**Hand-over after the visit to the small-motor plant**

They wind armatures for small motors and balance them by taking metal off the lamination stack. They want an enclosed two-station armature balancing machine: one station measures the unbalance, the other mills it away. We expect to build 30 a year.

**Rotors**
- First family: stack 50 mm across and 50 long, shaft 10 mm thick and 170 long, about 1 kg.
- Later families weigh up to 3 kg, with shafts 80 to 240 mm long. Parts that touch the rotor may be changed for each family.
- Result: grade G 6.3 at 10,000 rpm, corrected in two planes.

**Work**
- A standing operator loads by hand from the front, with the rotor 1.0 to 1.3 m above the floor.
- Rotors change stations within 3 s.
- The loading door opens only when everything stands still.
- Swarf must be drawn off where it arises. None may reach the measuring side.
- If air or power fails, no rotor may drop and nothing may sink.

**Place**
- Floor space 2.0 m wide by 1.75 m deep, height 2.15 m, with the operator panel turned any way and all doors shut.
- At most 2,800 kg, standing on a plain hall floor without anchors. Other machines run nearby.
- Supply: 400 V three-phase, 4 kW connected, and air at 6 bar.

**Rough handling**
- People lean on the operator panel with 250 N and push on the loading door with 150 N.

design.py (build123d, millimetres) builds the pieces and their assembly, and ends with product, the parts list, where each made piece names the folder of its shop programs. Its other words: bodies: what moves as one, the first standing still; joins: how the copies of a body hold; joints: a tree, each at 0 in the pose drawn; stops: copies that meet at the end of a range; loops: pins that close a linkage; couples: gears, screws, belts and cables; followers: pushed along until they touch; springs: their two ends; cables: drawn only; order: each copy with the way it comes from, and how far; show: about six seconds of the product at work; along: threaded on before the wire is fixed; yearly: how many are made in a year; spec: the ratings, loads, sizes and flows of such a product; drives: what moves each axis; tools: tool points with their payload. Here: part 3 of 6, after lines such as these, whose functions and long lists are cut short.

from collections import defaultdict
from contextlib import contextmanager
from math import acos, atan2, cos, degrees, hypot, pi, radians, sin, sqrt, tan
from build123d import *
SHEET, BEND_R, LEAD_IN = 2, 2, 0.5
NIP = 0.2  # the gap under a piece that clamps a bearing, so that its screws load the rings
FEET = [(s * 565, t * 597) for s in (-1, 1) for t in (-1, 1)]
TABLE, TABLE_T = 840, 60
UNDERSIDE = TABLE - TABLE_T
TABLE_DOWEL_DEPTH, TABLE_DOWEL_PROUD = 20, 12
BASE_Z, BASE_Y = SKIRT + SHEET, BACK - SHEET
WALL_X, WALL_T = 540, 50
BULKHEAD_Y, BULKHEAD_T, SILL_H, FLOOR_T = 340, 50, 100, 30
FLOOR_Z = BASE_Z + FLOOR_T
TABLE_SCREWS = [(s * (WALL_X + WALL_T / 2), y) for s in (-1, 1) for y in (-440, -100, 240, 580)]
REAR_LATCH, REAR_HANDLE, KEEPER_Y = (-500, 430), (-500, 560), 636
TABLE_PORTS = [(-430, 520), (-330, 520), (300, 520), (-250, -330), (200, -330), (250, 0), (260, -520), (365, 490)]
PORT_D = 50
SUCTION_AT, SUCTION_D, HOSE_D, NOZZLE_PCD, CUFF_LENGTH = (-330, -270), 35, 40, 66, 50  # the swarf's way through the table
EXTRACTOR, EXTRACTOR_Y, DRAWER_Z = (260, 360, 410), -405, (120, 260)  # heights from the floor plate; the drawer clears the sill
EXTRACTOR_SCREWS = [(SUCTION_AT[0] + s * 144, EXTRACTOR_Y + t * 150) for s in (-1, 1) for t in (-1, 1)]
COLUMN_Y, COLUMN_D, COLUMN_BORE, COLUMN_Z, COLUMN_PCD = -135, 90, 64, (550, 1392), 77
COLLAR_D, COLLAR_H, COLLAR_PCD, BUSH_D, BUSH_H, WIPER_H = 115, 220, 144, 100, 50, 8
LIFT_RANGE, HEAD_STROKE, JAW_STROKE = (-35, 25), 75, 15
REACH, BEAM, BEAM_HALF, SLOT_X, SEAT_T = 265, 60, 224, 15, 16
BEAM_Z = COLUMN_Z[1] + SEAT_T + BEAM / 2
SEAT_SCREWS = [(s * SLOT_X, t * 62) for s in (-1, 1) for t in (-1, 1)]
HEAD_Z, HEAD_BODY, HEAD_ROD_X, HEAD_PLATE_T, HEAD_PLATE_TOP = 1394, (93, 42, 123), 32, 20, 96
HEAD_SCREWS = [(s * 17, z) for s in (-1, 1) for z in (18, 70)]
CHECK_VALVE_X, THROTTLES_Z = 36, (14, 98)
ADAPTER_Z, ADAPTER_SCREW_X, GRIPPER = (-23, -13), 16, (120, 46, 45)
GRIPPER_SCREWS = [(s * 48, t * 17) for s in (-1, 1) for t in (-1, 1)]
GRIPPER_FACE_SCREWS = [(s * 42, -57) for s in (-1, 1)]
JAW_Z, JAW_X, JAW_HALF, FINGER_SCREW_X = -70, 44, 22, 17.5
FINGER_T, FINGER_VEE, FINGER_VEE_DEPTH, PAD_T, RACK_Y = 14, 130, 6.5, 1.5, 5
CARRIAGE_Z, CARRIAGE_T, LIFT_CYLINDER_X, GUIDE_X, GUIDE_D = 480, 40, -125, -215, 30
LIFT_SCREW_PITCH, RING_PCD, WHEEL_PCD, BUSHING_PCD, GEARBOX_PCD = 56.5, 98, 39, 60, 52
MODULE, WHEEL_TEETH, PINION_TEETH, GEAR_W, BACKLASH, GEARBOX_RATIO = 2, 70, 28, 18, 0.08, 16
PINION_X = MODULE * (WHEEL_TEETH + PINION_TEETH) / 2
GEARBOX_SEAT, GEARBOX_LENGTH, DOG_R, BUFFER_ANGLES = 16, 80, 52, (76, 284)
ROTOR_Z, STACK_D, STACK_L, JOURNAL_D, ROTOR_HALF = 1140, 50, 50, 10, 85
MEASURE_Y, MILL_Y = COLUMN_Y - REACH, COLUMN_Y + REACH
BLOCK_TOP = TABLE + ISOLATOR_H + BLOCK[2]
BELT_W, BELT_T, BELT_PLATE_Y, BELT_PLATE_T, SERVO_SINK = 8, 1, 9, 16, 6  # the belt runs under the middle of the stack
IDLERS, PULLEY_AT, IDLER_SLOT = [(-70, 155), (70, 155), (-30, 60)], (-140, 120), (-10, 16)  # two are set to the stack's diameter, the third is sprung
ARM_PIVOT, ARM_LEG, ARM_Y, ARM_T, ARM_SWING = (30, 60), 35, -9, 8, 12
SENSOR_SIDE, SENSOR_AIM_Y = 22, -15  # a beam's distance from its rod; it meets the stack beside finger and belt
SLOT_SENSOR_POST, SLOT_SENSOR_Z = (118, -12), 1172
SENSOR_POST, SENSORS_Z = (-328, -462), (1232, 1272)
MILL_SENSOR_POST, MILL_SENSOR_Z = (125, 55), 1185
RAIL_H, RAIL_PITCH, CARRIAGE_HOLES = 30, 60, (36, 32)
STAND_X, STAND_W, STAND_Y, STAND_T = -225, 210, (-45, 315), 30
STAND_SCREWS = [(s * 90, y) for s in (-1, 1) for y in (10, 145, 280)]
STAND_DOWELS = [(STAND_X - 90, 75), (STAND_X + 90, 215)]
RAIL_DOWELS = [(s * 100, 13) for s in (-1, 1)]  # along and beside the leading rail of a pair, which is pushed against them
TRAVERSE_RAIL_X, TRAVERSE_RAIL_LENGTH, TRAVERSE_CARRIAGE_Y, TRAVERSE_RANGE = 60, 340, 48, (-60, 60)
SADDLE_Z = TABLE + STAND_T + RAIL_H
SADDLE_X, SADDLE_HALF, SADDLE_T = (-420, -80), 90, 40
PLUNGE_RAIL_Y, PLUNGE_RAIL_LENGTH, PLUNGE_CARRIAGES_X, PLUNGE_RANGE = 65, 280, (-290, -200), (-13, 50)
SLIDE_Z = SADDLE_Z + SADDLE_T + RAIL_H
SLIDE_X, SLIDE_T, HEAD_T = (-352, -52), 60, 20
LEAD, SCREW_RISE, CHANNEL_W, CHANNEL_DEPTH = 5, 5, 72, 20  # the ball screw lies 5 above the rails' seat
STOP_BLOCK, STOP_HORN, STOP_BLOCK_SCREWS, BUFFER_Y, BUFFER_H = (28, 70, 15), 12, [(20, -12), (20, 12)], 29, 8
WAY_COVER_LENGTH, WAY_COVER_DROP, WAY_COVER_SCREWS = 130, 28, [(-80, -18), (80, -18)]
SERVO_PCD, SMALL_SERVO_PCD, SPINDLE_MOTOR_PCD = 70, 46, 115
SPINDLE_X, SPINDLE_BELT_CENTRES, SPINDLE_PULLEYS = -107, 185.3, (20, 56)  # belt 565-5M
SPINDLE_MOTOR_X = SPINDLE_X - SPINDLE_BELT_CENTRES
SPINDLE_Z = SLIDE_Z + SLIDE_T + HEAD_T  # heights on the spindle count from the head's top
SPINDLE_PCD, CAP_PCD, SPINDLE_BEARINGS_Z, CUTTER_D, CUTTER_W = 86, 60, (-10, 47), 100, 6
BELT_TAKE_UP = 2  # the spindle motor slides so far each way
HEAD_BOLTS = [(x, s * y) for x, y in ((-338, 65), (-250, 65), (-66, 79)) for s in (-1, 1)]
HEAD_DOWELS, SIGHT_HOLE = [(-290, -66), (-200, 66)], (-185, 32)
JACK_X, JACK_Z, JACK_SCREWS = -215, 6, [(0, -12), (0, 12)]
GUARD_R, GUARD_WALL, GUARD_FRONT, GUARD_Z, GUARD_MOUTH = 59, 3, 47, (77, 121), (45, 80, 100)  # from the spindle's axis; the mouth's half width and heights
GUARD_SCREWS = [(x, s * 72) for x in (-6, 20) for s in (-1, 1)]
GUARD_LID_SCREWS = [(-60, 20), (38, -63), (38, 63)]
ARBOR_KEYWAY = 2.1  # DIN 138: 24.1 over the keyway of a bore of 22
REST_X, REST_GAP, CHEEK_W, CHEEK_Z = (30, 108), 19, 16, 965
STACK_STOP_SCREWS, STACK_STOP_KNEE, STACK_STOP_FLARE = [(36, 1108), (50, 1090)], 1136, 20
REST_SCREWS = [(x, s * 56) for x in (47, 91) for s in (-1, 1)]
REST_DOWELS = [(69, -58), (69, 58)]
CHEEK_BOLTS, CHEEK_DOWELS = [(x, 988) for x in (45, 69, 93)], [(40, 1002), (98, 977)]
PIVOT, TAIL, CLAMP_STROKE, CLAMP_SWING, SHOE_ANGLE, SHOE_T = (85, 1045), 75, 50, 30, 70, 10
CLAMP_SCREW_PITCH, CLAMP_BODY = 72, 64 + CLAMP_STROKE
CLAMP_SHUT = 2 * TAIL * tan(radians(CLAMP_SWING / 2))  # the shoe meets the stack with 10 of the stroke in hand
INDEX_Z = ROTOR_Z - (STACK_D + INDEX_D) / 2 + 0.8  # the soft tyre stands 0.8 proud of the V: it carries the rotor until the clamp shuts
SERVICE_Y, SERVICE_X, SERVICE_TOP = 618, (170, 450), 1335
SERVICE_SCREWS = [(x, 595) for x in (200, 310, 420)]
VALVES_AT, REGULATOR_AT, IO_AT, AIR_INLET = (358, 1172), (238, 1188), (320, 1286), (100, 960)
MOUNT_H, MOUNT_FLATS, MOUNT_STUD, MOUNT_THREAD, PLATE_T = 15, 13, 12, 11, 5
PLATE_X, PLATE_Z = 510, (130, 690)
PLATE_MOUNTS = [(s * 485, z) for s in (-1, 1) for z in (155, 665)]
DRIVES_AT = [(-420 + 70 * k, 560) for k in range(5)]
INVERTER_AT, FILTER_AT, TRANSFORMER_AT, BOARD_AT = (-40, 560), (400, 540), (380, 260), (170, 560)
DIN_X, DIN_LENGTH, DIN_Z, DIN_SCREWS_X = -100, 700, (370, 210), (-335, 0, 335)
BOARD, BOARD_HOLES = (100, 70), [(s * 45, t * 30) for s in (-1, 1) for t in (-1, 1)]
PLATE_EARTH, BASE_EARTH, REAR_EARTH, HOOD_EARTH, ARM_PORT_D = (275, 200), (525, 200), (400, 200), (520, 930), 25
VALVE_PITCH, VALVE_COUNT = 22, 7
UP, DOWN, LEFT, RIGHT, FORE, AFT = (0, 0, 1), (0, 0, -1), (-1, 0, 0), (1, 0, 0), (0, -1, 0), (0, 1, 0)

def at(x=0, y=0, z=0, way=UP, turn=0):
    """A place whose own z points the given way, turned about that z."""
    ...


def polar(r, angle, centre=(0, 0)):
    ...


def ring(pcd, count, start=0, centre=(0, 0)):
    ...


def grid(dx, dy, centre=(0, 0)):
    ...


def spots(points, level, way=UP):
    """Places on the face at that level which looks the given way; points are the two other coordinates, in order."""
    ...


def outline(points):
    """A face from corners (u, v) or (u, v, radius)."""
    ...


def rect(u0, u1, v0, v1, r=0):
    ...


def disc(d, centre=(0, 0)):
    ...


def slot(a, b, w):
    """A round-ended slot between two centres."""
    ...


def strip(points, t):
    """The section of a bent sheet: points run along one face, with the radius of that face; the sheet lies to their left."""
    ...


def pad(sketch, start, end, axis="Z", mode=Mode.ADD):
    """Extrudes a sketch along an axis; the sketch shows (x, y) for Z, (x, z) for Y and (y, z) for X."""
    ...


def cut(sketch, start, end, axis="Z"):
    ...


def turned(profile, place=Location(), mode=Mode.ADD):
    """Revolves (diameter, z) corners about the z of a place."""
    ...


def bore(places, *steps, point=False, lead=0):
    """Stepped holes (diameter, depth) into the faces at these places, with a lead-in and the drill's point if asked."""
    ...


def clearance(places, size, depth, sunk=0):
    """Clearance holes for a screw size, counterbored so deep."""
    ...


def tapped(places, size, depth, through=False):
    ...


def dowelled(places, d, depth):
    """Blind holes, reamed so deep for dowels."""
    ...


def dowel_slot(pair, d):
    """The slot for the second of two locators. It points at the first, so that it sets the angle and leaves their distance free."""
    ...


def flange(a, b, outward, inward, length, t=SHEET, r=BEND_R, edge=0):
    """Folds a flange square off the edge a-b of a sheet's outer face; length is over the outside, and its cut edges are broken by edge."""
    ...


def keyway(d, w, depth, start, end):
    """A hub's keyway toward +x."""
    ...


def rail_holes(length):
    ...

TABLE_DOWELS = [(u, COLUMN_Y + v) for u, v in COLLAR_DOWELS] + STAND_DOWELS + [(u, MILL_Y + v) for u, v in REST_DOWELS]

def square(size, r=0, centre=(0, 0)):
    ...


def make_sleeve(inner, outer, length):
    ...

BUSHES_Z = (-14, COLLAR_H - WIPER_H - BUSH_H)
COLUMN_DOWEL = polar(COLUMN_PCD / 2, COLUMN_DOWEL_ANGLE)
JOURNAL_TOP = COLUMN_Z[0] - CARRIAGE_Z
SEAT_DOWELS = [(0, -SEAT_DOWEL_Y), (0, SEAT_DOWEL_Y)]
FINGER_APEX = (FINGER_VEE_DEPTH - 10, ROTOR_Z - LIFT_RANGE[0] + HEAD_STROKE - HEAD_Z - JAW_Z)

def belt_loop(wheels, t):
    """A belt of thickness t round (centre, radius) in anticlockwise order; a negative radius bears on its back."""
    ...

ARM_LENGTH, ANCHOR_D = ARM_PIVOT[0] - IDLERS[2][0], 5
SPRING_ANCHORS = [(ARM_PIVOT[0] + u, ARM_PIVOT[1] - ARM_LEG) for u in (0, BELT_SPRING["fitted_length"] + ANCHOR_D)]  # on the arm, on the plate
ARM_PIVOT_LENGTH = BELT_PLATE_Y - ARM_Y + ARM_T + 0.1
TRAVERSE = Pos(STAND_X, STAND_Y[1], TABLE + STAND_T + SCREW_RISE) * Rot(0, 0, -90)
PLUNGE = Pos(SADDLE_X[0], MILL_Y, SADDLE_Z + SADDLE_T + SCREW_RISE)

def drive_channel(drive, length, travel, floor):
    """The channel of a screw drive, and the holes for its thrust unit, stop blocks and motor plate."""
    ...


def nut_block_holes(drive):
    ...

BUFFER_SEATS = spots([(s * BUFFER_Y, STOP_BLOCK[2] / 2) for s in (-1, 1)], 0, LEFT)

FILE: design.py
def make_stop_block():
    """Lies under the screw; the nut's flange passes between its horns."""
    length, w, h = STOP_BLOCK
    half = [(length, w / 2), (0, w / 2), (0, w / 2 - STOP_HORN), (STOP_HORN, w / 2 - STOP_HORN, 5.5)]
    with BuildPart() as block:
        pad(outline([*half, *((p[0], -p[1], *p[2:]) for p in half[::-1])]), 0, h)
        clearance(spots(STOP_BLOCK_SCREWS, h), 6, h, 8)
        tapped(BUFFER_SEATS, 4, 10)
    return block.part


def make_buffer():
    with BuildPart() as buffer:
        turned([(0, -8), (4, -8), (4, 0), (10, 0), (10, BUFFER_H), (0, BUFFER_H)])
    return buffer.part


def make_way_cover():
    """A roof over rails and screw, standing out along its own +y from the face that carries it."""
    with BuildPart() as cover:
        pad(strip([(WAY_COVER_LENGTH, 0), (0, 0, BEND_R + SHEET), (0, -WAY_COVER_DROP)], SHEET), -SADDLE_HALF, SADDLE_HALF, "X")
        clearance(spots(WAY_COVER_SCREWS, SHEET, AFT), 5, SHEET)
    return cover.part


# ================================================================ milling station
SADDLE_RUNNERS = [(STAND_X + s * TRAVERSE_RAIL_X, MILL_Y + t * TRAVERSE_CARRIAGE_Y) for s in (-1, 1) for t in (-1, 1)]
SADDLE_SCREWS = [p for c in SADDLE_RUNNERS for p in grid(*CARRIAGE_HOLES[::-1], c)]
SLIDE_RUNNERS = [(x, MILL_Y + s * PLUNGE_RAIL_Y) for s in (-1, 1) for x in PLUNGE_CARRIAGES_X]
SLIDE_SCREWS = [p for c in SLIDE_RUNNERS for p in grid(*CARRIAGE_HOLES, c)]
TRAVERSE_RAIL_SCREWS = [(STAND_X + s * TRAVERSE_RAIL_X, MILL_Y + v) for s in (-1, 1) for v in rail_holes(TRAVERSE_RAIL_LENGTH)]
PLUNGE_RAIL_SCREWS = [(STAND_X + u, MILL_Y + s * PLUNGE_RAIL_Y) for s in (-1, 1) for u in rail_holes(PLUNGE_RAIL_LENGTH)]
RUNNER_FLOOR = 14  # metal under the heads of the screws into the runners
TRAVERSE_RAIL_DOWELS = [(STAND_X - TRAVERSE_RAIL_X - v, MILL_Y + u) for u, v in RAIL_DOWELS]
PLUNGE_RAIL_DOWELS = [(STAND_X + u, MILL_Y - PLUNGE_RAIL_Y - v) for u, v in RAIL_DOWELS]
SADDLE_COVERS = [at(STAND_X, MILL_Y + s * SADDLE_HALF, SADDLE_Z + SADDLE_T - 2, turn=90 - 90 * s) for s in (-1, 1)]
SLIDE_COVER = at(SLIDE_X[0], MILL_Y, SLIDE_Z + SLIDE_T - 2, turn=90)


def make_milling_stand():
    top = TABLE + STAND_T
    with BuildPart() as stand:
        pad(rect(STAND_X - STAND_W / 2, STAND_X + STAND_W / 2, *STAND_Y), TABLE, top)
        drive_channel(TRAVERSE, STAND_Y[1] - STAND_Y[0], TRAVERSE_RANGE, STAND_T - CHANNEL_DEPTH)
        clearance(spots([(STAND_X + u, v) for u, v in STAND_SCREWS], top), 10, STAND_T, 11)
        tapped(spots(TRAVERSE_RAIL_SCREWS, top), 5, 14)
        bore(spots(STAND_DOWELS[:1], top), (8, STAND_T))
        cut(dowel_slot(STAND_DOWELS, 8), TABLE, TABLE + TABLE_DOWEL_PROUD + 1)
        dowelled(spots(TRAVERSE_RAIL_DOWELS, top), 6, 12.5)
    return stand.part


def make_saddle():
    top = SADDLE_Z + SADDLE_T
    with BuildPart() as saddle:
        pad(rect(*SADDLE_X, MILL_Y - SADDLE_HALF, MILL_Y + SADDLE_HALF), SADDLE_Z, top)
        drive_channel(PLUNGE, SADDLE_X[1] - SADDLE_X[0], PLUNGE_RANGE, SADDLE_T - CHANNEL_DEPTH)
        clearance(spots(SADDLE_SCREWS, top), 5, SADDLE_T, SADDLE_T - RUNNER_FLOOR)
        clearance(spots(nut_block_holes(TRAVERSE), top), 6, SADDLE_T, SADDLE_T - RUNNER_FLOOR)
        tapped(spots(PLUNGE_RAIL_SCREWS, top), 5, 14)
        dowelled(spots(PLUNGE_RAIL_DOWELS, top), 6, 12.5)
        tapped([cover * p for cover in SADDLE_COVERS for p in spots(WAY_COVER_SCREWS, 0, AFT)], 5, 10)
    return saddle.part


def make_slide():
    top = SLIDE_Z + SLIDE_T
    with BuildPart() as slide:
        pad(rect(*SLIDE_X, MILL_Y - SADDLE_HALF, MILL_Y + SADDLE_HALF), SLIDE_Z, top)
        cut(rect(SPINDLE_MOTOR_X - 53, SPINDLE_X + 50, MILL_Y - 56, MILL_Y + 56, 11), top - 40, top)  # closed room for the belt and the motor's nut bars
        bore([at(SPINDLE_X, MILL_Y, top)], (24, SLIDE_T))
        clearance(spots(SLIDE_SCREWS, top), 5, SLIDE_T, SLIDE_T - RUNNER_FLOOR)
        clearance(spots(nut_block_holes(PLUNGE), top), 6, SLIDE_T, SLIDE_T - RUNNER_FLOOR)
        tapped(spots([(x, MILL_Y + y) for x, y in HEAD_BOLTS], top), 8, 18)
        dowelled(spots([(x, MILL_Y + y) for x, y in HEAD_DOWELS], top), 8, 15.5)
        tapped([SLIDE_COVER * p for p in spots(WAY_COVER_SCREWS, 0, AFT)], 5, 10)
    return slide.part


def make_spindle_head():
    with BuildPart() as head:
        pad(rect(*SLIDE_X, -SADDLE_HALF, SADDLE_HALF), -HEAD_T, 0)
        bore([at(SPINDLE_X)], (64, HEAD_T), lead=LEAD_IN)
        slide = lambda x, y, w: slot((x - BELT_TAKE_UP, y), (x + BELT_TAKE_UP, y), w)
        cut(slide(SPINDLE_MOTOR_X, 0, 95.1), -3, 0)
        cut(slide(SPINDLE_MOTOR_X, 0, 44), -HEAD_T, 0)
        for x, y in ring(SPINDLE_MOTOR_PCD, 4, 45, (SPINDLE_MOTOR_X, 0)):
            cut(slide(x, y, 9), -HEAD_T, 0)
        clearance(spots(HEAD_BOLTS, 0), 8, HEAD_T, 9)
        tapped(spots(ring(SPINDLE_PCD, 4, 45, (SPINDLE_X, 0)), 0), 6, HEAD_T, through=True)
        tapped(spots([(SPINDLE_X + u, v) for u, v in GUARD_SCREWS] + [(JACK_X + u, v) for u, v in JACK_SCREWS], 0), 6, HEAD_T, through=True)
        bore(spots(HEAD_DOWELS[:1], 0), (8, HEAD_T))
        cut(dowel_slot(HEAD_DOWELS, 8), -HEAD_T, 0)
        bore(spots([SIGHT_HOLE], 0), (20, HEAD_T))  # to feel the belt's tension
    return head.part


NUT_BAR_Y = SPINDLE_MOTOR_PCD / sqrt(8)


def make_nut_bar():
    """Takes two of the spindle motor's screws under the head, so that they are loosened from above."""
    with BuildPart() as bar:
        pad(rect(-49, 49, -8, 8, 3), -10, 0)
        tapped(spots([(-NUT_BAR_Y, 0), (NUT_BAR_Y, 0)], 0), 8, 10, through=True)
    return bar.part


def make_jack_block():
    """Its screw pushes the spindle motor back to tension the belt."""
    with BuildPart() as block:
        pad(rect(-8, 8, -20, 20, 2), 0, 14)
        clearance(spots(JACK_SCREWS, 14), 6, 14)
        tapped([at(8, 0, JACK_Z, RIGHT)], 6, 16, through=True)
    return block.part


def make_sight_plug():
    with BuildPart() as plug:
        turned([(17, -8), (19.5, -8), (20.6, -7), (20.6, 0), (24, 0), (24, 1.5), (0, 1.5), (0, 0), (17, 0)])
    return plug.part


SPINDLE_TOP = SPINDLE_BEARINGS_Z[1] + 15  # upper face of the upper bearing
CUTTER_Z = ROTOR_Z - SPINDLE_Z - CUTTER_W / 2
SPINDLE_KEYS = [(6.6, CUTTER_Z + CUTTER_W / 2), (6.5, -38)]  # floor of the keyseat, height; the arbor keeps 17.6 under its own, DIN 138
SPACER_LENGTH = SPINDLE_BEARINGS_Z[1] - SPINDLE_BEARINGS_Z[0] - 15  # the two spacers are ground together, and keep the bearings' own preload


def make_spindle_housing():
    top = SPINDLE_TOP + 4 - NIP
    with BuildPart() as housing:
        turned([(46, -16), (61.95, -16), (63.95, -15), (63.95, 0), (100, 0), (100, 11), (98, 12), (68, 12), (68, top), (53, top), (52, top - 0.5),
                (52, SPINDLE_BEARINGS_Z[0]), (46, SPINDLE_BEARINGS_Z[0])])
        clearance(spots(ring(SPINDLE_PCD, 4, 45), 12), 6, 12)
        tapped(spots(ring(CAP_PCD, 4), top), 4, 12)
    return housing.part


def make_spindle_cap():
    with BuildPart() as cap:
        turned([(32.6, 0), (46, 0), (46, -4), (51.9, -4), (51.9, 0), (68, 0), (68, 5.5), (67, 6), (32.6, 6)])
        clearance(spots(ring(CAP_PCD, 4), 6), 4, 6)
    return cap.part


def make_outer_spacer():
    return make_sleeve(46, 51.8, SPACER_LENGTH)


def make_inner_spacer():
    return make_sleeve(25.1, 31, SPACER_LENGTH)


def make_spindle():
    low, seat, top = SPINDLE_BEARINGS_Z[0] + 0.5, CUTTER_Z - 8, CUTTER_Z + CUTTER_W + 7
    with BuildPart() as spindle:
        turned([(0, -50), (18.98, -50), (19.98, -49.5), (19.98, low), (24, low), (25, low + 0.5), (25, SPINDLE_TOP), (32, SPINDLE_TOP), (32, SPINDLE_TOP + 11),
                (50, SPINDLE_TOP + 11), (50, seat), (21.98, seat), (21.98, top - 0.5), (20.98, top), (0, top)])  # cutter arbor 22, DIN 138
        for floor, z in SPINDLE_KEYS:
            cut(slot((0, z - 5), (0, z + 5), 6), floor, 12, "X")
        tapped([at(z=top), at(z=-50, way=DOWN)], 8, 18)
    return spindle.part


def make_arbor_ring():
    with BuildPart() as spacer:
        pad(disc(34) - disc(22), 0, 8)
        keyway(22, 6, ARBOR_KEYWAY, 0, 8)
        bore([at(0, 17, 4, AFT)], (4.5, 8))  # for a pin that holds the spindle while the cutter's screw is turned
    return spacer.part


def make_cutter():
    r, teeth = CUTTER_D / 2, 20
    with BuildPart() as cutter:
        pad(outline([polar(radius, 360 * k / teeth + a) for k in range(teeth) for radius, a in ((r, 0), (r - 6, -1), (r - 5.5, 6), (r - 0.8, 14))]) - disc(22), 0, CUTTER_W)
        keyway(22, 6, ARBOR_KEYWAY, 0, CUTTER_W)
    return cutter.part


BELT_Z = (-46.5, -31.5)


def pulley_d(teeth):
    return teeth * 5 / pi - 1.14  # HTD 5M


def timing_pulley(teeth, d, key, hub, top):
    outer = pulley_d(teeth)
    with BuildPart() as pulley:
        turned([(d, -51), (outer + 5, -51), (outer + 5, BELT_Z[0] - 0.5), (outer, BELT_Z[0] - 0.5), (outer, BELT_Z[1] + 0.5), (outer + 5, BELT_Z[1] + 0.5),
                (outer + 5, BELT_Z[1] + 2), (hub, BELT_Z[1] + 2), (hub, top), (d, top)])
        cut(Sketch([disc(3.1, p) for p in ring(outer - 1.1, teeth, 4.5)]), BELT_Z[0] - 0.5, BELT_Z[1] + 0.5)
        keyway(d, key, key / 2 - 0.2, -51, top)
    return pulley.part


def make_spindle_pulley():
    return timing_pulley(SPINDLE_PULLEYS[1], 20, 6, 31, SPINDLE_BEARINGS_Z[0])


def make_motor_pulley():
    return timing_pulley(SPINDLE_PULLEYS[0], 16, 5, 26, -26)


def make_spindle_belt():
    wheels = [((x, 0), pulley_d(teeth) / 2) for x, teeth in zip((SPINDLE_MOTOR_X, SPINDLE_X), SPINDLE_PULLEYS)]
    with BuildPart() as belt:
        pad(belt_loop(wheels, 1.7), *BELT_Z)
    return belt.part


GUARD_OUTLET = at(z=sum(GUARD_Z) / 2, turn=degrees(atan2(SUCTION_AT[1] - MILL_Y, SUCTION_AT[0] - SPINDLE_X))) * at(GUARD_R, way=RIGHT)


def guard_shape(inset=0):
    r, front = GUARD_R - inset, GUARD_FRONT - inset
    return outline([(-r, -r, r), (front, -r, 8 - inset), (front, r, 8 - inset), (-r, r, r)])


def make_cutter_guard():
    """A suction hood all round the cutter; only the teeth at the cut stand out of its mouth."""
    (low, top), (half, sill, _) = GUARD_Z, GUARD_MOUTH
    with BuildPart() as guard:
        pad(guard_shape(), low, top)
        for s in (-1, 1):
            pad(rect(-16, 30, s * 54, s * 61), 0, low + GUARD_WALL)
            pad(rect(-16, 30, s * 54, s * 82, 3), 0, 10)
        pad(Sketch([disc(12, p) for p in GUARD_LID_SCREWS]), top - 16, top)
        turned([(0, -10), (HOSE_D, -10), (HOSE_D, 36), (HOSE_D - 2, 38), (0, 38)], GUARD_OUTLET)
        cut(guard_shape(GUARD_WALL), low + GUARD_WALL, top)
        bore([GUARD_OUTLET * at(z=38)], (SUCTION_D, 52))
        cut(disc(52), low, top)
        cut(rect(-half, half, sill, top), GUARD_FRONT - GUARD_WALL, GUARD_FRONT, "X")
        bore(spots(GUARD_SCREWS, 10), (12, 6.5), (8.8, 10))
        bore(spots(GUARD_LID_SCREWS, top), (5, 9))
    return guard.part


def make_guard_lid():
    """Its lip shuts the guard's mouth above the cutter, which lifts out once the lid is off."""
    (half, _, lintel), x = GUARD_MOUTH, GUARD_FRONT - BEND_R - SHEET
    with BuildPart() as lid:
        pad(guard_shape() + [disc(14, p) for p in GUARD_LID_SCREWS] - rect(x, GUARD_FRONT + 1, -half - 1.5, half + 1.5), 0, SHEET)
        flange((x, 0.5 - half, SHEET), (x, half - 0.5, SHEET), RIGHT, DOWN, SHEET + GUARD_Z[1] - lintel)
        clearance(spots(GUARD_LID_SCREWS, SHEET), 4, SHEET)
    return lid.part


TOUCH_SENSOR = at(70, -30, 920, FORE)


def make_rest():
    g, top = REST_GAP / 2, 1012
    half = [(72, TABLE), (72, TABLE + 25), (30, TABLE + 25, 10.5), (30, CHEEK_Z - 10), (g, CHEEK_Z - 10, 10.5), (g, top)]
    with BuildPart() as rest:
        pad(outline([*half, *((-p[0], *p[1:]) for p in half[::-1])]), *REST_X, "X")
        clearance(spots(REST_SCREWS, TABLE + 25), 10, 25)
        clearance(spots(CHEEK_BOLTS, g, AFT), 8, REST_GAP)
        bore(spots(CHEEK_DOWELS, g, AFT), (8, REST_GAP))  # two dowels take the clamp's 270 Nm, and set the V
        bore(spots(REST_DOWELS[:1], TABLE + 25), (8, 25))
        cut(dowel_slot(REST_DOWELS, 8), TABLE, TABLE + TABLE_DOWEL_PROUD + 1)
        tapped([TOUCH_SENSOR], 6, 12)
    return rest.part


def make_rest_cheek():
    apex, (x0, x1) = ROTOR_Z - STACK_D / sqrt(2), REST_X
    vee = lambda z, side, r=0: (side * (z - apex), z, r)
    with BuildPart() as cheek:
        pad(outline([(x0, CHEEK_Z + 2, 2), (x1, CHEEK_Z + 2, 2), (x1, 1068, 15), (x0 + 2, 1128, 4), vee(1128, 1), vee(1113, 1, 6), vee(1113, -1, 6), vee(1125, -1),
                     (-22, 1125), (-22, 1070, 4), (x0, 1070, 8)]), 0, CHEEK_W, "Y")
        bore([at(0, CHEEK_W, INDEX_Z, AFT)], (30, 3), (12, CHEEK_W), lead=LEAD_IN)
        tapped(spots(ring(SMALL_SERVO_PCD, 2, 45, (0, INDEX_Z)), CHEEK_W, AFT), 4, CHEEK_W, through=True)
        tapped(spots(STACK_STOP_SCREWS, CHEEK_W, AFT), 4, CHEEK_W, through=True)
        bore(spots([PIVOT], CHEEK_W, AFT), (16, CHEEK_W))
        clearance(spots(CHEEK_BOLTS, CHEEK_W, AFT), 8, CHEEK_W)
        bore(spots(CHEEK_DOWELS[:1], CHEEK_W, AFT), (8, CHEEK_W))
        cut(dowel_slot(CHEEK_DOWELS, 8), 0, CHEEK_W, "Y")
    return cheek.part


def stack_stop(side):
    """Lies on a cheek's outer face; its ear flares 4 mm beside the winding, and leads the stack in."""
    knee = (0, STACK_STOP_KNEE, BEND_R + SHEET)
    path = [(0, 1080), knee, polar(13, 90 - side * STACK_STOP_FLARE, knee)]
    with BuildPart() as stop:
        pad(outline([(44, 1082, 3), (58, 1082, 3), (58, 1096, 6), (34, 1124, 4), (34, 1160), (22, 1160), (22, 1130, 2), (15, 1121, 2), (26, 1112, 4), (26, 1102, 4)]), 0, side * 10, "Y")
        pad(strip(path[::-side], SHEET), 0, 60, "X", Mode.INTERSECT)
        clearance(spots(STACK_STOP_SCREWS, 0, (0, -side, 0)), 4, SHEET)
    return stop.part


def make_stack_stop():
    return stack_stop(-1)


def make_rear_stack_stop():
    return stack_stop(1)


def make_index_hub():
    with BuildPart() as hub:
        turned([(8.02, -8), (31, -8), (32, -7.5), (32, -1), (30, -1), (30, 7), (29, 7.5), (8.02, 7.5)])
        tapped([at(0, 16, -4.5, AFT)], 4, 14, through=True)
    return hub.part


# The clamp bracket is drawn shut, about its pivot; SHOE lies on the stack, z outward.
SHOE = Pos(-PIVOT[0], 0, ROTOR_Z - PIVOT[1]) * Rot(0, 90 - SHOE_ANGLE, 0) * Pos(0, 0, STACK_D / 2)
SHOE_SCREWS, BRACKET_W = [(-5.5, 0), (5.5, 0)], 16
PIVOT_BUSH_LENGTH = REST_GAP - 1


def make_clamp_bracket():
    head = lambda u, v, r=0: ((p := (SHOE * Pos(u, 0, SHOE_T + v)).position).X, p.Z, r)
    tail = lambda u, v, r=0: (*polar(v, 90 + CLAMP_SWING / 2, polar(u, CLAMP_SWING / 2)), r)
    way = slot((TAIL - 3, CLAMP_SHUT / 2), (TAIL + 3.5, CLAMP_SHUT / 2), 16.2)  # level when shut, so that the rod bears no side force
    with BuildPart() as bracket:
        pad(outline([head(-11, 0), head(-11, 16), head(46, 16, 25), tail(26, 17, 12), tail(98, 17, 15), tail(98, -17, 15), tail(-24, -22, 20), head(24, 0, 8)])
            - way - disc(20), -BRACKET_W / 2, BRACKET_W / 2, "Y")
        clearance([SHOE * p for p in spots(SHOE_SCREWS, SHOE_T + 16)], 4, 16)
    return bracket.part


def make_clamp_shoe():
    with BuildPart() as shoe:
        pad(rect(-11, 11, -BRACKET_W / 2, BRACKET_W / 2, 1), 0, SHOE_T)
        tapped(spots(SHOE_SCREWS, SHOE_T), 4, SHOE_T, through=True)
    return shoe.part


CLEVIS_PIN_Z = PIVOT[1] - CLAMP_SHUT / 2
CLEVIS_Z = CLEVIS_PIN_Z - 64 - TABLE


def make_clamp_cylinder():
    with BuildPart() as body:
        pad(square(96, 9), 0, CLAMP_BODY)
        turned([(0, 22), (80, 22), (80, 42 + CLAMP_STROKE), (25.1, 42 + CLAMP_STROKE), (25.1, CLAMP_BODY), (0, CLAMP_BODY)], mode=Mode.SUBTRACT)
        clearance(spots(grid(CLAMP_SCREW_PITCH, CLAMP_SCREW_PITCH), CLAMP_BODY), 8, CLAMP_BODY, CLAMP_BODY - 94)
        for z in (14, CLAMP_BODY - 14):
            pad(disc(14, (0, z)), 48, 62, "X")  # push-in fittings
    return body.part


def make_clamp_rod():
    with BuildPart() as rod:
        turned([(0, 22), (79.9, 22), (79.9, 42), (25, 42), (25, CLEVIS_Z), (16, CLEVIS_Z), (16, CLEVIS_Z + 24), (0, CLEVIS_Z + 24)])
    return rod.part


def make_clevis():  # DIN 71752 G16 x 32
    with BuildPart() as clevis:
        pad(disc(26), 0, 24)
        pad(outline([(-16, 24), (16, 24), (16, 83, 15), (-16, 83, 15)]) - disc(16, (0, 64)), -16, 16, "Y")
        cut(rect(-17, 17, -8.2, 8.2), 32, 84)
        bore([at(way=DOWN)], (16, 32))
    return clevis.part


def make_hinge_pin(grip):
    groove = -grip - 0.2
    with BuildPart() as pin:
        turned([(0, 3), (20, 3), (20, 0), (15.97, 0), (15.97, groove), (12, groove), (12, groove - 1.35), (15.97, groove - 1.35), (15.97, groove - 4), (14, groove - 5), (0, groove - 5)])
    return pin.part


def make_e_clip():  # DIN 6799, 12; open toward -x
    with BuildPart() as clip:
        pad(disc(23) - disc(12) - rect(-12, 0, -5.3, 5.3), 0, 1.3)
    return clip.part


def make_hose_clip():
    with BuildPart() as clip:
        pad(disc(HOSE_D + 7.6) + rect(HOSE_D / 2 + 2, HOSE_D / 2 + 13, -11, 11, 2) - disc(HOSE_D + 6), 0, 9)
    return clip.part


def make_touch_sensor():
    with BuildPart() as sensor:
        turned([(0, -9), (6, -9), (6, 0), (24, 0), (24, 20), (10, 22), (10, 32), (0, 32)])
    return sensor.part


def make_hose_nozzle():
    with BuildPart() as nozzle:
        turned([(SUCTION_D, 0), (80, 0), (80, 6), (HOSE_D, 6), (HOSE_D, 44), (HOSE_D - 2, 46), (SUCTION_D, 46)])  # for a 40 mm hose
        clearance(spots(ring(NOZZLE_PCD, 3, 60), 6), 5, 6)
    return nozzle.part


def make_chip_extractor():
    """Fan and filter above, a drawer below, and the exhaust underneath."""
    (w, d, h), inlet = EXTRACTOR, at(0, SUCTION_AT[1] - EXTRACTOR_Y, EXTRACTOR[2])
    with BuildPart() as case:
        pad(rect(-w / 2, w / 2, -d / 2, d / 2, 8), 0, h)
        pad(rect(-w / 2 - 28, w / 2 + 28, 10 - d / 2, d / 2 - 10, 8), 0, 4)
        turned([(0, 0), (HOSE_D, 0), (HOSE_D, 38), (HOSE_D - 2, 40), (0, 40)], inlet)
        cut(rect(14.8 - w / 2, w / 2 - 14.8, DRAWER_Z[0], DRAWER_Z[1] + 0.3), -d / 2, d / 2 - 20, "Y")
        bore([inlet * at(z=40)], (SUCTION_D, h + 40 - DRAWER_Z[1]))
        bore([at(way=DOWN)], (100, 40))
        clearance(spots([(x - SUCTION_AT[0], y - EXTRACTOR_Y) for x, y in EXTRACTOR_SCREWS], 4), 8, 4)
    return case.part


def make_swarf_bin():
    """The extractor's drawer, just behind the service panel."""
    (w, d, _), (z0, z1) = EXTRACTOR, DRAWER_Z
    with BuildPart() as drawer:
        pad(rect(15 - w / 2, w / 2 - 15, -d / 2, d / 2 - 21), z0, z1)
        cut(rect(16 - w / 2, w / 2 - 16, -d / 2, d / 2 - 22), z0 + 1, z1)
        pad(rect(9 - w / 2, w / 2 - 9, z0 - 6, z1 + 6, 4), -d / 2 - 2, -d / 2, "Y")
        pad(rect(-60, 60, -d / 2 - 30, 6 - d / 2, 8) - rect(-52, 52, -d / 2 - 22, 0, 3) - rect(-60, 60, -d / 2 - 1, 0), z1 - 50, z1 - 38)  # handle
    return drawer.part


# ================================================================ air and electrics: a device's z stands out from its plate, y is up
def tabs(h, xs=(0,)):
    """Where the screws of a device of that height sit."""
    return [(x, s * (h / 2 + 11)) for x in xs for s in (-1, 1)]


def device_body(w, h, d, xs=(0,)):
    pad(rect(-w / 2, w / 2, -h / 2, h / 2, 2), 0, d)
    pad(rect(-w / 2, w / 2, -h / 2 - 18, h / 2 + 18, 3), 0, 3)
    clearance(spots(tabs(h, xs), 3), 5, 3)


def rail_body(w, h, d):
    """Clips onto a 35 mm top-hat rail, EN 60715."""
    hook = [(17.6, 7.5), (17.6, 6.45), (16.9, 6.45), (17.6, 4), (19, 4), (19, 7.5)]
    pad(rect(-w / 2, w / 2, -h / 2, h / 2, 1), 7.5, d - 18)
    pad(rect(-w / 2, w / 2, -22.5, 22.5, 1), d - 18, d)
    for s in (-1, 1):
        pad(outline([(s * u, v) for u, v in hook]), -w / 2, w / 2, "X")


DEVICES = {"Servo drive": (55, 170, 170, (0,)), "Inverter": (100, 170, 170, (-35, 35)), "Line filter": (60, 200, 85, (0,)), "Transformer": (150, 110, 130, (-60, 60)),
           "Valve terminal": (170, 72, 50, (-70, 70)), "Air unit": (62, 84, 56, (0,)), "Input box": (220, 30, 40, (-95, 95))}


def drive_unit(name):
    w, h, d, xs = DEVICES[name]
    with BuildPart() as drive:
        device_body(w, h, d, xs)
        for z in range(12, 60, 9):  # heat sink
            cut(rect(w / 2 - 8, w / 2, -h / 2, h / 2), z, z + 5)
        for y in (-55, -15, 25):  # plugs
            pad(rect(-12, 8, y - 14, y + 14, 1), d, d + 14)
    return drive.part


def make_servo_drive():
    return drive_unit("Servo drive")


def make_inverter():
    return drive_unit("Inverter")


def make_line_filter():
    with BuildPart() as box:
        device_body(*DEVICES["Line filter"])
    return box.part


def make_transformer():
    w, h, d, xs = DEVICES["Transformer"]
    with BuildPart() as transformer:
        device_body(w, h - 40, d, xs)
        pad(rect(-w / 2, w / 2, -h / 2 - 18, h / 2 + 18, 3), 0, 3)
        pad(rect(-45, 45, -h / 2, h / 2, 15), 25, d - 25)
        clearance(spots(tabs(h, xs), 3), 5, 3)
    return transformer.part


def make_valve_terminal():
    w, h, d, xs = DEVICES["Valve terminal"]
    with BuildPart() as terminal:
        device_body(w, h, d, xs)
        for k in range(VALVE_COUNT):  # one valve a slice, each with two ports
            x = VALVE_PITCH * (k - VALVE_COUNT // 2)
            pad(rect(x - 10, x + 10, -h / 2, 12), d, d + 6)
            for s in (-1, 1):
                pad(disc(9, (x + s * VALVE_PITCH / 4, d - 12)), h / 2, h / 2 + 14, "Y")
    return terminal.part


def make_air_unit():
    w, h, d, xs = DEVICES["Air unit"]
    with BuildPart() as unit:
        device_body(w, h, d, xs)
        turned([(0, d), (44, d), (44, d + 16), (39, d + 16), (39, d + 13), (0, d + 13)])  # gauge
        pad(disc(30, (0, d - 17)), -h / 2 - 6, -h / 2, "Y")
    return unit.part


def make_input_box():
    w, h, d, xs = DEVICES["Input box"]
    with BuildPart() as box:
        device_body(w, h, d, xs)
        for k in range(8):  # M12 sockets
            pad(disc(12, (24 * (k - 3.5), 0)), d, d + 6)
    return box.part


SERVICE_DEVICES = {"Valve terminal": VALVES_AT, "Air unit": REGULATOR_AT, "Input box": IO_AT}
PLATE_DEVICES = [*(("Servo drive", p) for p in DRIVES_AT), ("Inverter", INVERTER_AT), ("Line filter", FILTER_AT), ("Transformer", TRANSFORMER_AT)]


def device_screws(name, centre):
    return [(centre[0] + u, centre[1] + v) for u, v in tabs(DEVICES[name][1], DEVICES[name][3])]


def make_service_plate():
    with BuildPart() as plate:
        pad(strip([(SERVICE_Y - 45, TABLE), (SERVICE_Y, TABLE, 2 * PLATE_T), (SERVICE_Y, SERVICE_TOP)], PLATE_T), *SERVICE_X, "X")
        clearance(spots(SERVICE_SCREWS, TABLE + PLATE_T), 6, PLATE_T)
        tapped(spots([p for name, centre in SERVICE_DEVICES.items() for p in device_screws(name, centre)], SERVICE_Y, AFT), 5, PLATE_T, through=True)
    return plate.part


def make_mounting_plate():
    screws = [p for name, centre in PLATE_DEVICES for p in device_screws(name, centre)] + [(DIN_X + u, z) for u in DIN_SCREWS_X for z in DIN_Z]
    with BuildPart() as plate:
        pad(rect(-PLATE_X, PLATE_X, *PLATE_Z, 5), -PLATE_T, 0, "Y")
        clearance(spots(PLATE_MOUNTS, 0, AFT), 8, PLATE_T)
        tapped(spots([*screws, PLATE_EARTH], 0, AFT), 5, PLATE_T, through=True)
        bore(spots([(BOARD_AT[0] + u, BOARD_AT[1] + v) for u, v in BOARD_HOLES], 0, AFT), (4.2, PLATE_T))
    return plate.part


def make_plate_mount():
    """A hexagon spacer stud of steel, screwed tight against the bulkhead."""
    with BuildPart() as mount:
        pad(outline(ring(MOUNT_FLATS / cos(radians(30)), 6)), 0, MOUNT_H)
        turned([(0, -MOUNT_STUD), (6.4, -MOUNT_STUD), (8, 0.8 - MOUNT_STUD), (8, 0), (0, 0)])
        bore([at(z=MOUNT_H)], (8, MOUNT_THREAD), lead=LEAD_IN)
    return mount.part


def make_din_rail():
    with BuildPart() as rail:
        pad(outline([(-17.5, 7.5), (-17.5, 6.5), (-13.5, 6.5), (-13.5, 0), (13.5, 0), (13.5, 6.5), (17.5, 6.5), (17.5, 7.5), (12.5, 7.5), (12.5, 1), (-12.5, 1), (-12.5, 7.5)]),
            -DIN_LENGTH / 2, DIN_LENGTH / 2, "X")
        clearance(spots([(x, 0) for x in DIN_SCREWS_X], 1), 5, 1)
    return rail.part


def make_rail_device(w, h, d):
    with BuildPart() as device:
        rail_body(w, h, d)
    return device.part


def make_amplifier_board():
    with BuildPart() as board:
        pad(rect(-BOARD[0] / 2, BOARD[0] / 2, -BOARD[1] / 2, BOARD[1] / 2), 0, 1.6)
        bore(spots(BOARD_HOLES, 1.6), (3.2, 1.6))
    return board.part


def filter_frame(depth):
    with BuildPart() as frame:
        pad(square(152, 5), 0, 6)
        pad(square(124, 4), -depth, 0)
        cut(disc(112), -depth, 2)
        cut(Sketch([rect(-52, 52, y - 3, y + 3) for y in range(-48, 49, 12)]), 2, 6)
        clearance(spots(grid(138, 138), 6), 4, 6)
    return frame.part


def make_filter_fan():
    return filter_frame(60)


def make_outlet_filter():
    return filter_frame(20)


def make_main_switch():
    with BuildPart() as switch:
        pad(square(64, 5), 0, 5)
        turned([(0, -35), (22, -35), (22, 5), (50, 5), (50, 12), (0, 12)])
        pad(rect(-6, 6, -26, 26, 4), 12, 30)
    return switch.part


def make_switch_body():
    with BuildPart() as body:
        pad(rect(-24, 24, -27, 27, 3), -70, -15)
        bore([at(z=-15)], (22, 20))
    return body.part


def make_mains_inlet():
    with BuildPart() as inlet:
        turned([(0, -22), (25, -22), (25, 0), (35, 0), (35, 24), (29, 24), (29, 6), (0, 6)])
        pad(Sketch([disc(3, p) for p in ring(17, 4, 90)]), 6, 20)  # three phases and earth
    return inlet.part


def make_air_inlet():
    with BuildPart() as inlet:
        turned([(8.2, -12), (16, -12), (16, 0), (23, 0), (23, 5), (19, 5), (19, 20), (11, 24), (8.2, 24)])
    return inlet.part


def make_earth_lug():
    with BuildPart() as lug:
        pad(disc(10) + rect(-2.5, 2.5, 0, 18) - disc(5.3), 0, 0.8)
        pad(disc(5, (0, 3)), 9, 18, "Y")
    return lug.part


def make_grommet(d, length=14):
    with BuildPart() as grommet:
        turned([(d - 8, -length), (d, -length), (d, 0), (d + 10, 0), (d + 8, 4), (d - 8, 4)])
    return grommet.part


def make_cable_entry():
    """Closed by a rubber dome, which each cable pierces and which seals round it."""
    d = PORT_D
    with BuildPart() as entry:
        turned([(d - 6, -14), (d - 1, -14), (d + 1.2, -12), (d + 1.2, 0), (d + 10, 0), (d + 8, 4), (d - 4, 8), (0, 10), (0, 9), (d - 6, 7)])
    return entry.part


# ================================================================ where each copy sits, and the order in which it goes in
PLACES, BODIES, JOINS, STEPS, RIDING = defaultdict(list), defaultdict(list, frame=[]), [], [[]], ["frame"]
HOME = Location()


def copies(name, places, body=None):
    """Notes copies of a piece at these places, and gives their names."""
    names = []
    for place in places if isinstance(places, list) else [places]:
        PLACES[name].append(place)
        names.append(f"{name}-{len(PLACES[name])}")
    BODIES[body or RIDING[-1]] += names
    return names


def way_of(place, way=UP):
    return [round(v, 6) for v in (place * Pos(*way)).position - place.position]


def step(names, way=None, travel=100, **how):
    STEPS[-1].append({"put": names, **({"from": list(way), "travel": travel} if way else {}), **how})
    return names

def fit(name, places, way=None, travel=100, body=None, to=None, by=None, **how):
    """Puts copies in from the given way, and joins them by a process to those already there."""
    names = step(copies(name, places, body), way, travel, **how)
    JOINS.extend([a, b, by] for a in names for b in to or [])
    return names


def screw_in(name, places, travel=None, **how):
    """Screws, and what goes in like them: each along its own z."""
    ways = defaultdict(list)
    for place in places:
        ways[tuple(way_of(place))].append(place)
    return [n for way, some in ways.items() for n in fit(name, some, way, travel or int(name.rpartition("x")[2]) + 10, **how)]


def unit(parts, place, way=None, travel=100):
    """The parts of one bought unit, {piece: body}, go in together."""
    return step([n for name, body in parts.items() for n in copies(name, place, body)], way, travel)


@contextmanager
def riding(body):
    RIDING.append(body)
    yield
    RIDING.pop()


@contextmanager
def aside(name, way=None, travel=100, **how):
    """A group that is built on the bench and then put in."""
    STEPS.append([])
    yield
    steps = STEPS.pop()
    STEPS[-1].append({"group": name, "steps": steps})
    step(["@" + name], way, travel, **how)


def on(frame, places):
    return [frame * p for p in places]


def washer_and_nut(place):
    fit("Washer M8", place, way_of(place), 20)
    fit("Nylon nut M8", place * at(z=1.6), way_of(place), 20)


def check_valve(place):
    unit({"Check valve": None, "Check valve cap": None}, place, UP, 20)


def servo(case, place, body, travel=60):
    """A 60 mm servo with its four screws."""
    unit({case: None, case + " shaft": body}, place, way_of(place, DOWN), travel)
    screw_in("Screw M5x16", on(place, spots(ring(SERVO_PCD, 4, 45), -7, DOWN)))


NOZZLES = [at(*SUCTION_AT, UNDERSIDE, DOWN), at(*SUCTION_AT, TABLE)]
TABLE_CUFF = NOZZLES[1] * at(z=14)
HOSE_Z = (FLOOR_Z + EXTRACTOR[2] + 8, UNDERSIDE - 14)


def build_base():
    walls = fit("Side wall", Pos(-WALL_X - WALL_T / 2, 0, 0))
    floor = fit("Floor plate", Pos(0, 0, BASE_Z), RIGHT, to=walls, by="weld")
    inner = floor + fit("Bulkhead", Pos(0, BULKHEAD_Y, 0), RIGHT, to=walls + floor, by="weld") + fit("Sill", Pos(0, -BASE_Y, BASE_Z), RIGHT, to=walls + floor, by="weld")
    fit("Side wall", Pos(WALL_X + WALL_T / 2, 0, 0), RIGHT, to=inner, by="weld")
    for k, (x, y) in enumerate(FEET):
        with aside(f"foot {k + 1}", DOWN, 45):
            fit("Foot", at(x, y))
            fit("Nut M20", at(x, y, BASE_Z - 10), UP, 60)
    fit("Dowel 8x40", at(-WALL_X - 20, KEEPER_Y, REAR_LATCH[1], RIGHT), RIGHT, 30, to=walls, by="press")  # keeper of the rear panel's latch
    unit({"Chip extractor": None, "Swarf bin": None}, at(SUCTION_AT[0], EXTRACTOR_Y, FLOOR_Z), UP, 100)
    screw_in("Screw M8x20", spots(EXTRACTOR_SCREWS, FLOOR_Z + 4))
    hose = fit("Swarf hose", at(*SUCTION_AT, HOSE_Z[0]), UP, 50, to=["Chip extractor-1"], by="press")
    for z in (HOSE_Z[0] + 10, HOSE_Z[1] - 19):
        fit("Hose clip", at(*SUCTION_AT, z), UP, HOSE_Z[1] - z + 10, to=hose, by="clamp")
    with aside("table", UP, 100):
        table = fit("Table", Pos(0, 0, TABLE))
        for nozzle in NOZZLES:
            fit("Hose nozzle", nozzle, way_of(nozzle), 10)
            screw_in("Screw M5x16", on(nozzle, spots(ring(NOZZLE_PCD, 3, 60), 6)))
    JOINS.append([hose[0], "Hose nozzle-1", "press"])
    fit("Hose cuff", TABLE_CUFF, UP, 45, to=["Hose nozzle-2"], by="press")
    screw_in("Screw M16x90", spots(TABLE_SCREWS, TABLE))
    screw_in("Grommet", spots(TABLE_PORTS, TABLE), 30, to=table, by="press")
    fit("Dowel 8x32", spots(TABLE_DOWELS, TABLE - TABLE_DOWEL_DEPTH), UP, 30, to=table, by="press")


COLUMN = Pos(0, COLUMN_Y, 0)
CARRIAGE = COLUMN * Pos(0, 0, CARRIAGE_Z)
GEARBOX = CARRIAGE * at(PINION_X, 0, GEARBOX_SEAT, DOWN, 180 / PINION_TEETH)


def build_transfer():
    with aside("collar", UP, 30):
        collar = fit("Collar", COLUMN * at(z=TABLE))
        fit("Column bush", COLUMN * at(z=TABLE + BUSHES_Z[0]), DOWN, 60, to=collar, by="press")
        fit("Column bush", COLUMN * at(z=TABLE + BUSHES_Z[1]), UP, 70, to=collar, by="press")
        fit("Wiper", COLUMN * at(z=TABLE + COLLAR_H - WIPER_H), UP, 20, to=collar, by="press")
    screw_in("Screw M10x35", on(COLUMN, spots(ring(COLLAR_PCD, 6, 30), TABLE + 20)))
    unit({"Lift cylinder": "frame", "Lift rod": "lift"}, COLUMN * at(LIFT_CYLINDER_X, 0, UNDERSIDE), DOWN, 30)
    screw_in("Screw M8x80", on(COLUMN, spots(grid(LIFT_SCREW_PITCH, LIFT_SCREW_PITCH, (LIFT_CYLINDER_X, 0)), TABLE)))
    fit("Guide rod", COLUMN * at(GUIDE_X, 0, UNDERSIDE), path=[[0, 0, -70], [0, -65, 0], [80, 0, 0], [0, -500, 0]])
    fit("End washer", COLUMN * at(GUIDE_X, 0, TABLE), UP, 10)
    screw_in("Screw M8x25", [COLUMN * at(GUIDE_X, 0, TABLE + 4)])
    with riding("lift"):
        fit("Floating joint", CARRIAGE * at(LIFT_CYLINDER_X, 0, CARRIAGE_T), DOWN, 30)
        with aside("carriage", path=[[0, 0, -120], [80, 0, 0], [0, -620, 0]]):
            carriage = fit("Carriage", CARRIAGE)
            for z in (8, 24):
                unit({"Swivel bearing outer": "lift", "Swivel bearing inner": "swivel"}, CARRIAGE * at(z=z + NIP), UP, 45)
            fit("Bearing ring", CARRIAGE * at(z=CARRIAGE_T + NIP), UP, 20)
            screw_in("Screw M5x20", on(CARRIAGE, spots(ring(RING_PCD, 6, 30), CARRIAGE_T + NIP + 8)))
            fit("Ball bushing", CARRIAGE * at(GUIDE_X, 0, CARRIAGE_T), UP, 65)
            screw_in("Screw M6x20", on(CARRIAGE, spots(ring(BUSHING_PCD, 4, 45, (GUIDE_X, 0)), CARRIAGE_T + 10)))
            fit("Swing buffer", on(CARRIAGE, spots([polar(DOG_R, a) for a in BUFFER_ANGLES], 0)), DOWN, 20, to=carriage, by="glue")
            case = CARRIAGE * at(PINION_X, 0, GEARBOX_SEAT, DOWN)
            step(copies("Gearbox", case) + copies("Gearbox output", GEARBOX, "pinion") + copies("Gearbox input", case, "swivel motor"), UP, 70)
            screw_in("Screw M5x16", on(CARRIAGE, spots(ring(GEARBOX_PCD, 4, 45, (PINION_X, 0)), 7.5, DOWN)))
            servo("Brake servo", case * at(z=-GEARBOX_LENGTH), "swivel motor")
            with riding("pinion"):
                fit("Pinion", GEARBOX * at(z=GEARBOX_SEAT + 2), DOWN, 40)
                fit("Small end washer", GEARBOX * at(z=GEARBOX_SEAT + 2 + GEAR_W), DOWN, 20)
                screw_in("Screw M5x16", [GEARBOX * at(z=GEARBOX_SEAT + 5 + GEAR_W)])
        screw_in("Screw M10x50", [CARRIAGE * at(LIFT_CYLINDER_X, 0, 10, DOWN)], 70)
    with riding("swivel"):
        with aside("column", UP, 600):
            column = fit("Column", COLUMN * at(z=COLUMN_Z[0]))
            for z, way in zip(COLUMN_Z, (DOWN, UP)):
                fit("Dowel 5x20", COLUMN * at(*COLUMN_DOWEL, z - 10), way, 20, to=column, by="press")
            journal = fit("Journal", CARRIAGE, DOWN, 20)
            screw_in("Screw M6x25", on(CARRIAGE, spots(ring(COLUMN_PCD, 6), JOURNAL_TOP - 14, DOWN)))
            fit("Dowel 5x20", CARRIAGE * at(WHEEL_PCD / 2, 0, -10), DOWN, 20, to=journal, by="press")
        with aside("wheel", DOWN, 40):
            wheel = fit("Swivel wheel", CARRIAGE)
            fit("Dowel 8x24", CARRIAGE * at(0, DOG_R, -16), UP, 30, to=wheel, by="press")
        screw_in("Screw M5x30", on(CARRIAGE, spots(ring(WHEEL_PCD, 4, 45), -2 - GEAR_W, DOWN)))


def build_beam():
    with riding("swivel"):
        fit("Beam seat", COLUMN * at(z=COLUMN_Z[1]), UP, 20)
        screw_in("Screw M6x20", on(COLUMN, spots(ring(COLUMN_PCD, 6), COLUMN_Z[1] + SEAT_T - 7)))
        with aside("beam", UP, 20):
            beam = fit("Beam", COLUMN * at(z=BEAM_Z))
            fit("Dowel 6x20", on(COLUMN, spots(SEAT_DOWELS, BEAM_Z - BEAM / 2 - 10)), DOWN, 20, to=beam, by="press")
            for x, y in SEAT_SCREWS:
                fit("Slot nut", COLUMN * at(x, y, BEAM_Z - BEAM / 2 + 2.2), FORE if y < 0 else AFT, 190)
        fit("Washer M6", on(COLUMN, spots(SEAT_SCREWS, COLUMN_Z[1], DOWN)), DOWN, 10)
        screw_in("Screw M6x25", on(COLUMN, spots(SEAT_SCREWS, COLUMN_Z[1] - 1.6, DOWN)))
    for k, head in enumerate(HEADS, 1):
        outward = way_of(head, FORE)
        with riding("swivel"):
            fit("Head plate", head, outward, 20)
            screw_in("Screw M6x30", on(head, spots(grid(2 * SLOT_X, 2 * SLOT_X, (0, BEAM_Z - HEAD_Z)), HEAD_BODY[1] / 2 + 7, FORE)))
            for s in (-1, 1):
                check_valve(head * at(s * CHECK_VALVE_X, (HEAD_BODY[1] + HEAD_PLATE_T) / 2, HEAD_PLATE_TOP))
        with aside(f"head {k}", outward, 30), riding(f"head {k}"):
            unit({"Head cylinder": "swivel", "Head switch": "swivel", "Head slide": None}, head)
            screw_in("Throttle", on(head, spots([(0, z) for z in THROTTLES_Z], HEAD_BODY[0] / 2, RIGHT)), 15, body="swivel")
            fit("Gripper adapter", head, DOWN, 20)
            screw_in("Screw M6x12", on(head, spots([(-ADAPTER_SCREW_X, 0), (ADAPTER_SCREW_X, 0)], ADAPTER_Z[0] + 6.5, DOWN)))
            jaws = {f"jaw {k}a": head, f"jaw {k}b": head * Rot(0, 0, 180)}
            step(copies("Gripper", head) + copies("Gripper pinion", head, f"jaw pinion {k}") + [copies("Jaw", place, body)[0] for body, place in jaws.items()], DOWN, 20)
            screw_in("Screw M4x45", on(head, spots(GRIPPER_SCREWS, ADAPTER_Z[0] - GRIPPER[2] + 8, DOWN)), 60)
            screw_in("Button screw M4x8", on(head, spots(GRIPPER_FACE_SCREWS, -GRIPPER[1] / 2, FORE)))
            for body, place in jaws.items():
                with aside("finger of " + body, DOWN, 20), riding(body):
                    finger = fit("Finger", place * at(JAW_X, 0, JAW_Z))
                    for turn in (0, 180):
                        flank = place * at(JAW_X + FINGER_APEX[0], 0, JAW_Z + FINGER_APEX[1]) * Rot(turn, 0, 0) * Rot(0, FINGER_VEE / 2 - 180, 0)
                        fit("Finger pad", flank, way_of(place, LEFT), 10, to=finger, by="glue")
                screw_in("Screw M4x16", on(place, spots([(JAW_X + s * FINGER_SCREW_X, 0) for s in (-1, 1)], JAW_Z - 10, DOWN)), body=body)
        screw_in("Screw M5x50", on(head, spots(HEAD_SCREWS, 6 - HEAD_BODY[1] / 2, FORE)), body="swivel")


HEADS = [COLUMN * Rot(0, 0, a) * Pos(0, -REACH, HEAD_Z) for a in (0, 180)]
MEASURE = Pos(0, MEASURE_Y, BLOCK_TOP)


def aimed(post, z, target, side=1):
    """The places of a clamp on its rod, and of a sensor on that side of it whose beam meets the target."""
    dx, dy = target[0] - post[0], target[1] - post[1]
    run = sqrt(dx ** 2 + dy ** 2 - SENSOR_SIDE ** 2)
    clamp = at(*post, z, turn=degrees(atan2(dy, dx) - side * atan2(SENSOR_SIDE, run))) * Rot(90 - 90 * side, 0, 0)
    return clamp, clamp * Pos(0, SENSOR_SIDE, 0) * Rot(0, side * degrees(atan2(z - target[2], run)), 0)


# A slot sensor at each station looks down on the stack; of the two rotor sensors, one looks into the Vs and one at the lifted gripper.
LIFTED_Z = ROTOR_Z - LIFT_RANGE[0] + LIFT_RANGE[1] + HEAD_STROKE
SLOT_EYE = aimed((SLOT_SENSOR_POST[0], MEASURE_Y + SLOT_SENSOR_POST[1]), SLOT_SENSOR_Z, (0, MEASURE_Y + SENSOR_AIM_Y, ROTOR_Z), -1)
ROTOR_EYES = [aimed(SENSOR_POST, z, (0, MEASURE_Y + SENSOR_AIM_Y, level)) for z, level in zip(SENSORS_Z, (ROTOR_Z, LIFTED_Z))]
MILL_EYE = aimed(MILL_SENSOR_POST, MILL_SENSOR_Z, (0, MILL_Y + SENSOR_AIM_Y, ROTOR_Z), -1)


def sensor_post(name, foot, eyes):
    with aside(name.lower(), UP, 25):
        rod = fit(name, foot)
        fit("Nut M10", foot, DOWN, 25)
    for clamp, eye in eyes:
        with aside(f"sensor {len(PLACES['Sensor']) + 1}", UP, 80):
            JOINS.append([*fit("Sensor clamp", clamp), *rod, "clamp"])
            fit("Sensor", eye, way_of(eye, AFT), 10)
            screw_in("Screw M4x20", [eye * at(0, 6, 0, AFT)])


def idler(k, place, way):
    with aside(f"idler {k}", way, 20):
        roller = fit("Idler", place, body=f"idler {k}")
        rings = unit({"Idler bearing outer": f"idler {k}", "Idler bearing inner": None}, place * at(z=-3.5), FORE, 20)
        JOINS.append([roller[0], rings[0], "glue"])  # retaining compound


TENSION_ARM = MEASURE * Pos(ARM_PIVOT[0], ARM_Y, ARM_PIVOT[1])
SPRING_ENDS = [MEASURE * at(x + s * ANCHOR_D / 2, 0, z, RIGHT) for (x, z), s in zip(SPRING_ANCHORS, (1, -1))]


def build_belt_drive():
    m = MEASURE
    fit("Belt plate", m * Pos(0, BELT_PLATE_Y, 0))
    servo("Servo", m * at(PULLEY_AT[0], BELT_PLATE_Y + BELT_PLATE_T - SERVO_SINK, PULLEY_AT[1], FORE, 90), "spin")
    pulley = m * at(PULLEY_AT[0], 0, PULLEY_AT[1], FORE, 90)
    fit("Drive pulley", pulley, FORE, 30, "spin")
    screw_in("Set screw M4x8", [pulley * Rot(0, 0, a) * at(0, 7 + 8, 8, AFT) for a in (0, 180)], body="spin")
    for k, (x, z) in enumerate(IDLERS[:2], 1):
        place = m * at(x, 0, z, FORE)
        fit("Idler spacer", place * at(z=-BELT_PLATE_Y), FORE, 20)
        idler(k, place, FORE)
        screw_in("Screw M8x40", [place * at(z=3.5)])
        washer_and_nut(m * at(x, BELT_PLATE_Y + BELT_PLATE_T, z, AFT))
    screw_in("Spring anchor", on(m, spots(SPRING_ANCHORS[1:], BELT_PLATE_Y, FORE)), 15)
    pivot = m * at(ARM_PIVOT[0], BELT_PLATE_Y, ARM_PIVOT[1], FORE)
    fit("Arm pivot", pivot, FORE, 20)
    with aside("tension arm", FORE, 30), riding("tension arm"):
        arm = fit("Tension arm", TENSION_ARM)
        fit("Arm bush", TENSION_ARM * at(way=FORE), FORE, 15, to=arm, by="press")
        place = m * at(IDLERS[2][0], 0, IDLERS[2][1], FORE)
        fit("Idler spacer", place * at(z=3.5), AFT, 20)
        idler(3, place, AFT)
        screw_in("Screw M8x20", [place * at(z=-3.5, way=DOWN)])
        screw_in("Spring anchor", on(m, spots(SPRING_ANCHORS[:1], ARM_Y, AFT)), 15)
    fit("Washer M8", pivot * at(z=ARM_PIVOT_LENGTH), FORE, 10)
    screw_in("Screw M8x40", [pivot * at(z=ARM_PIVOT_LENGTH + 1.6)])
    fit("Belt spring", SPRING_ENDS[0], DOWN, 40)
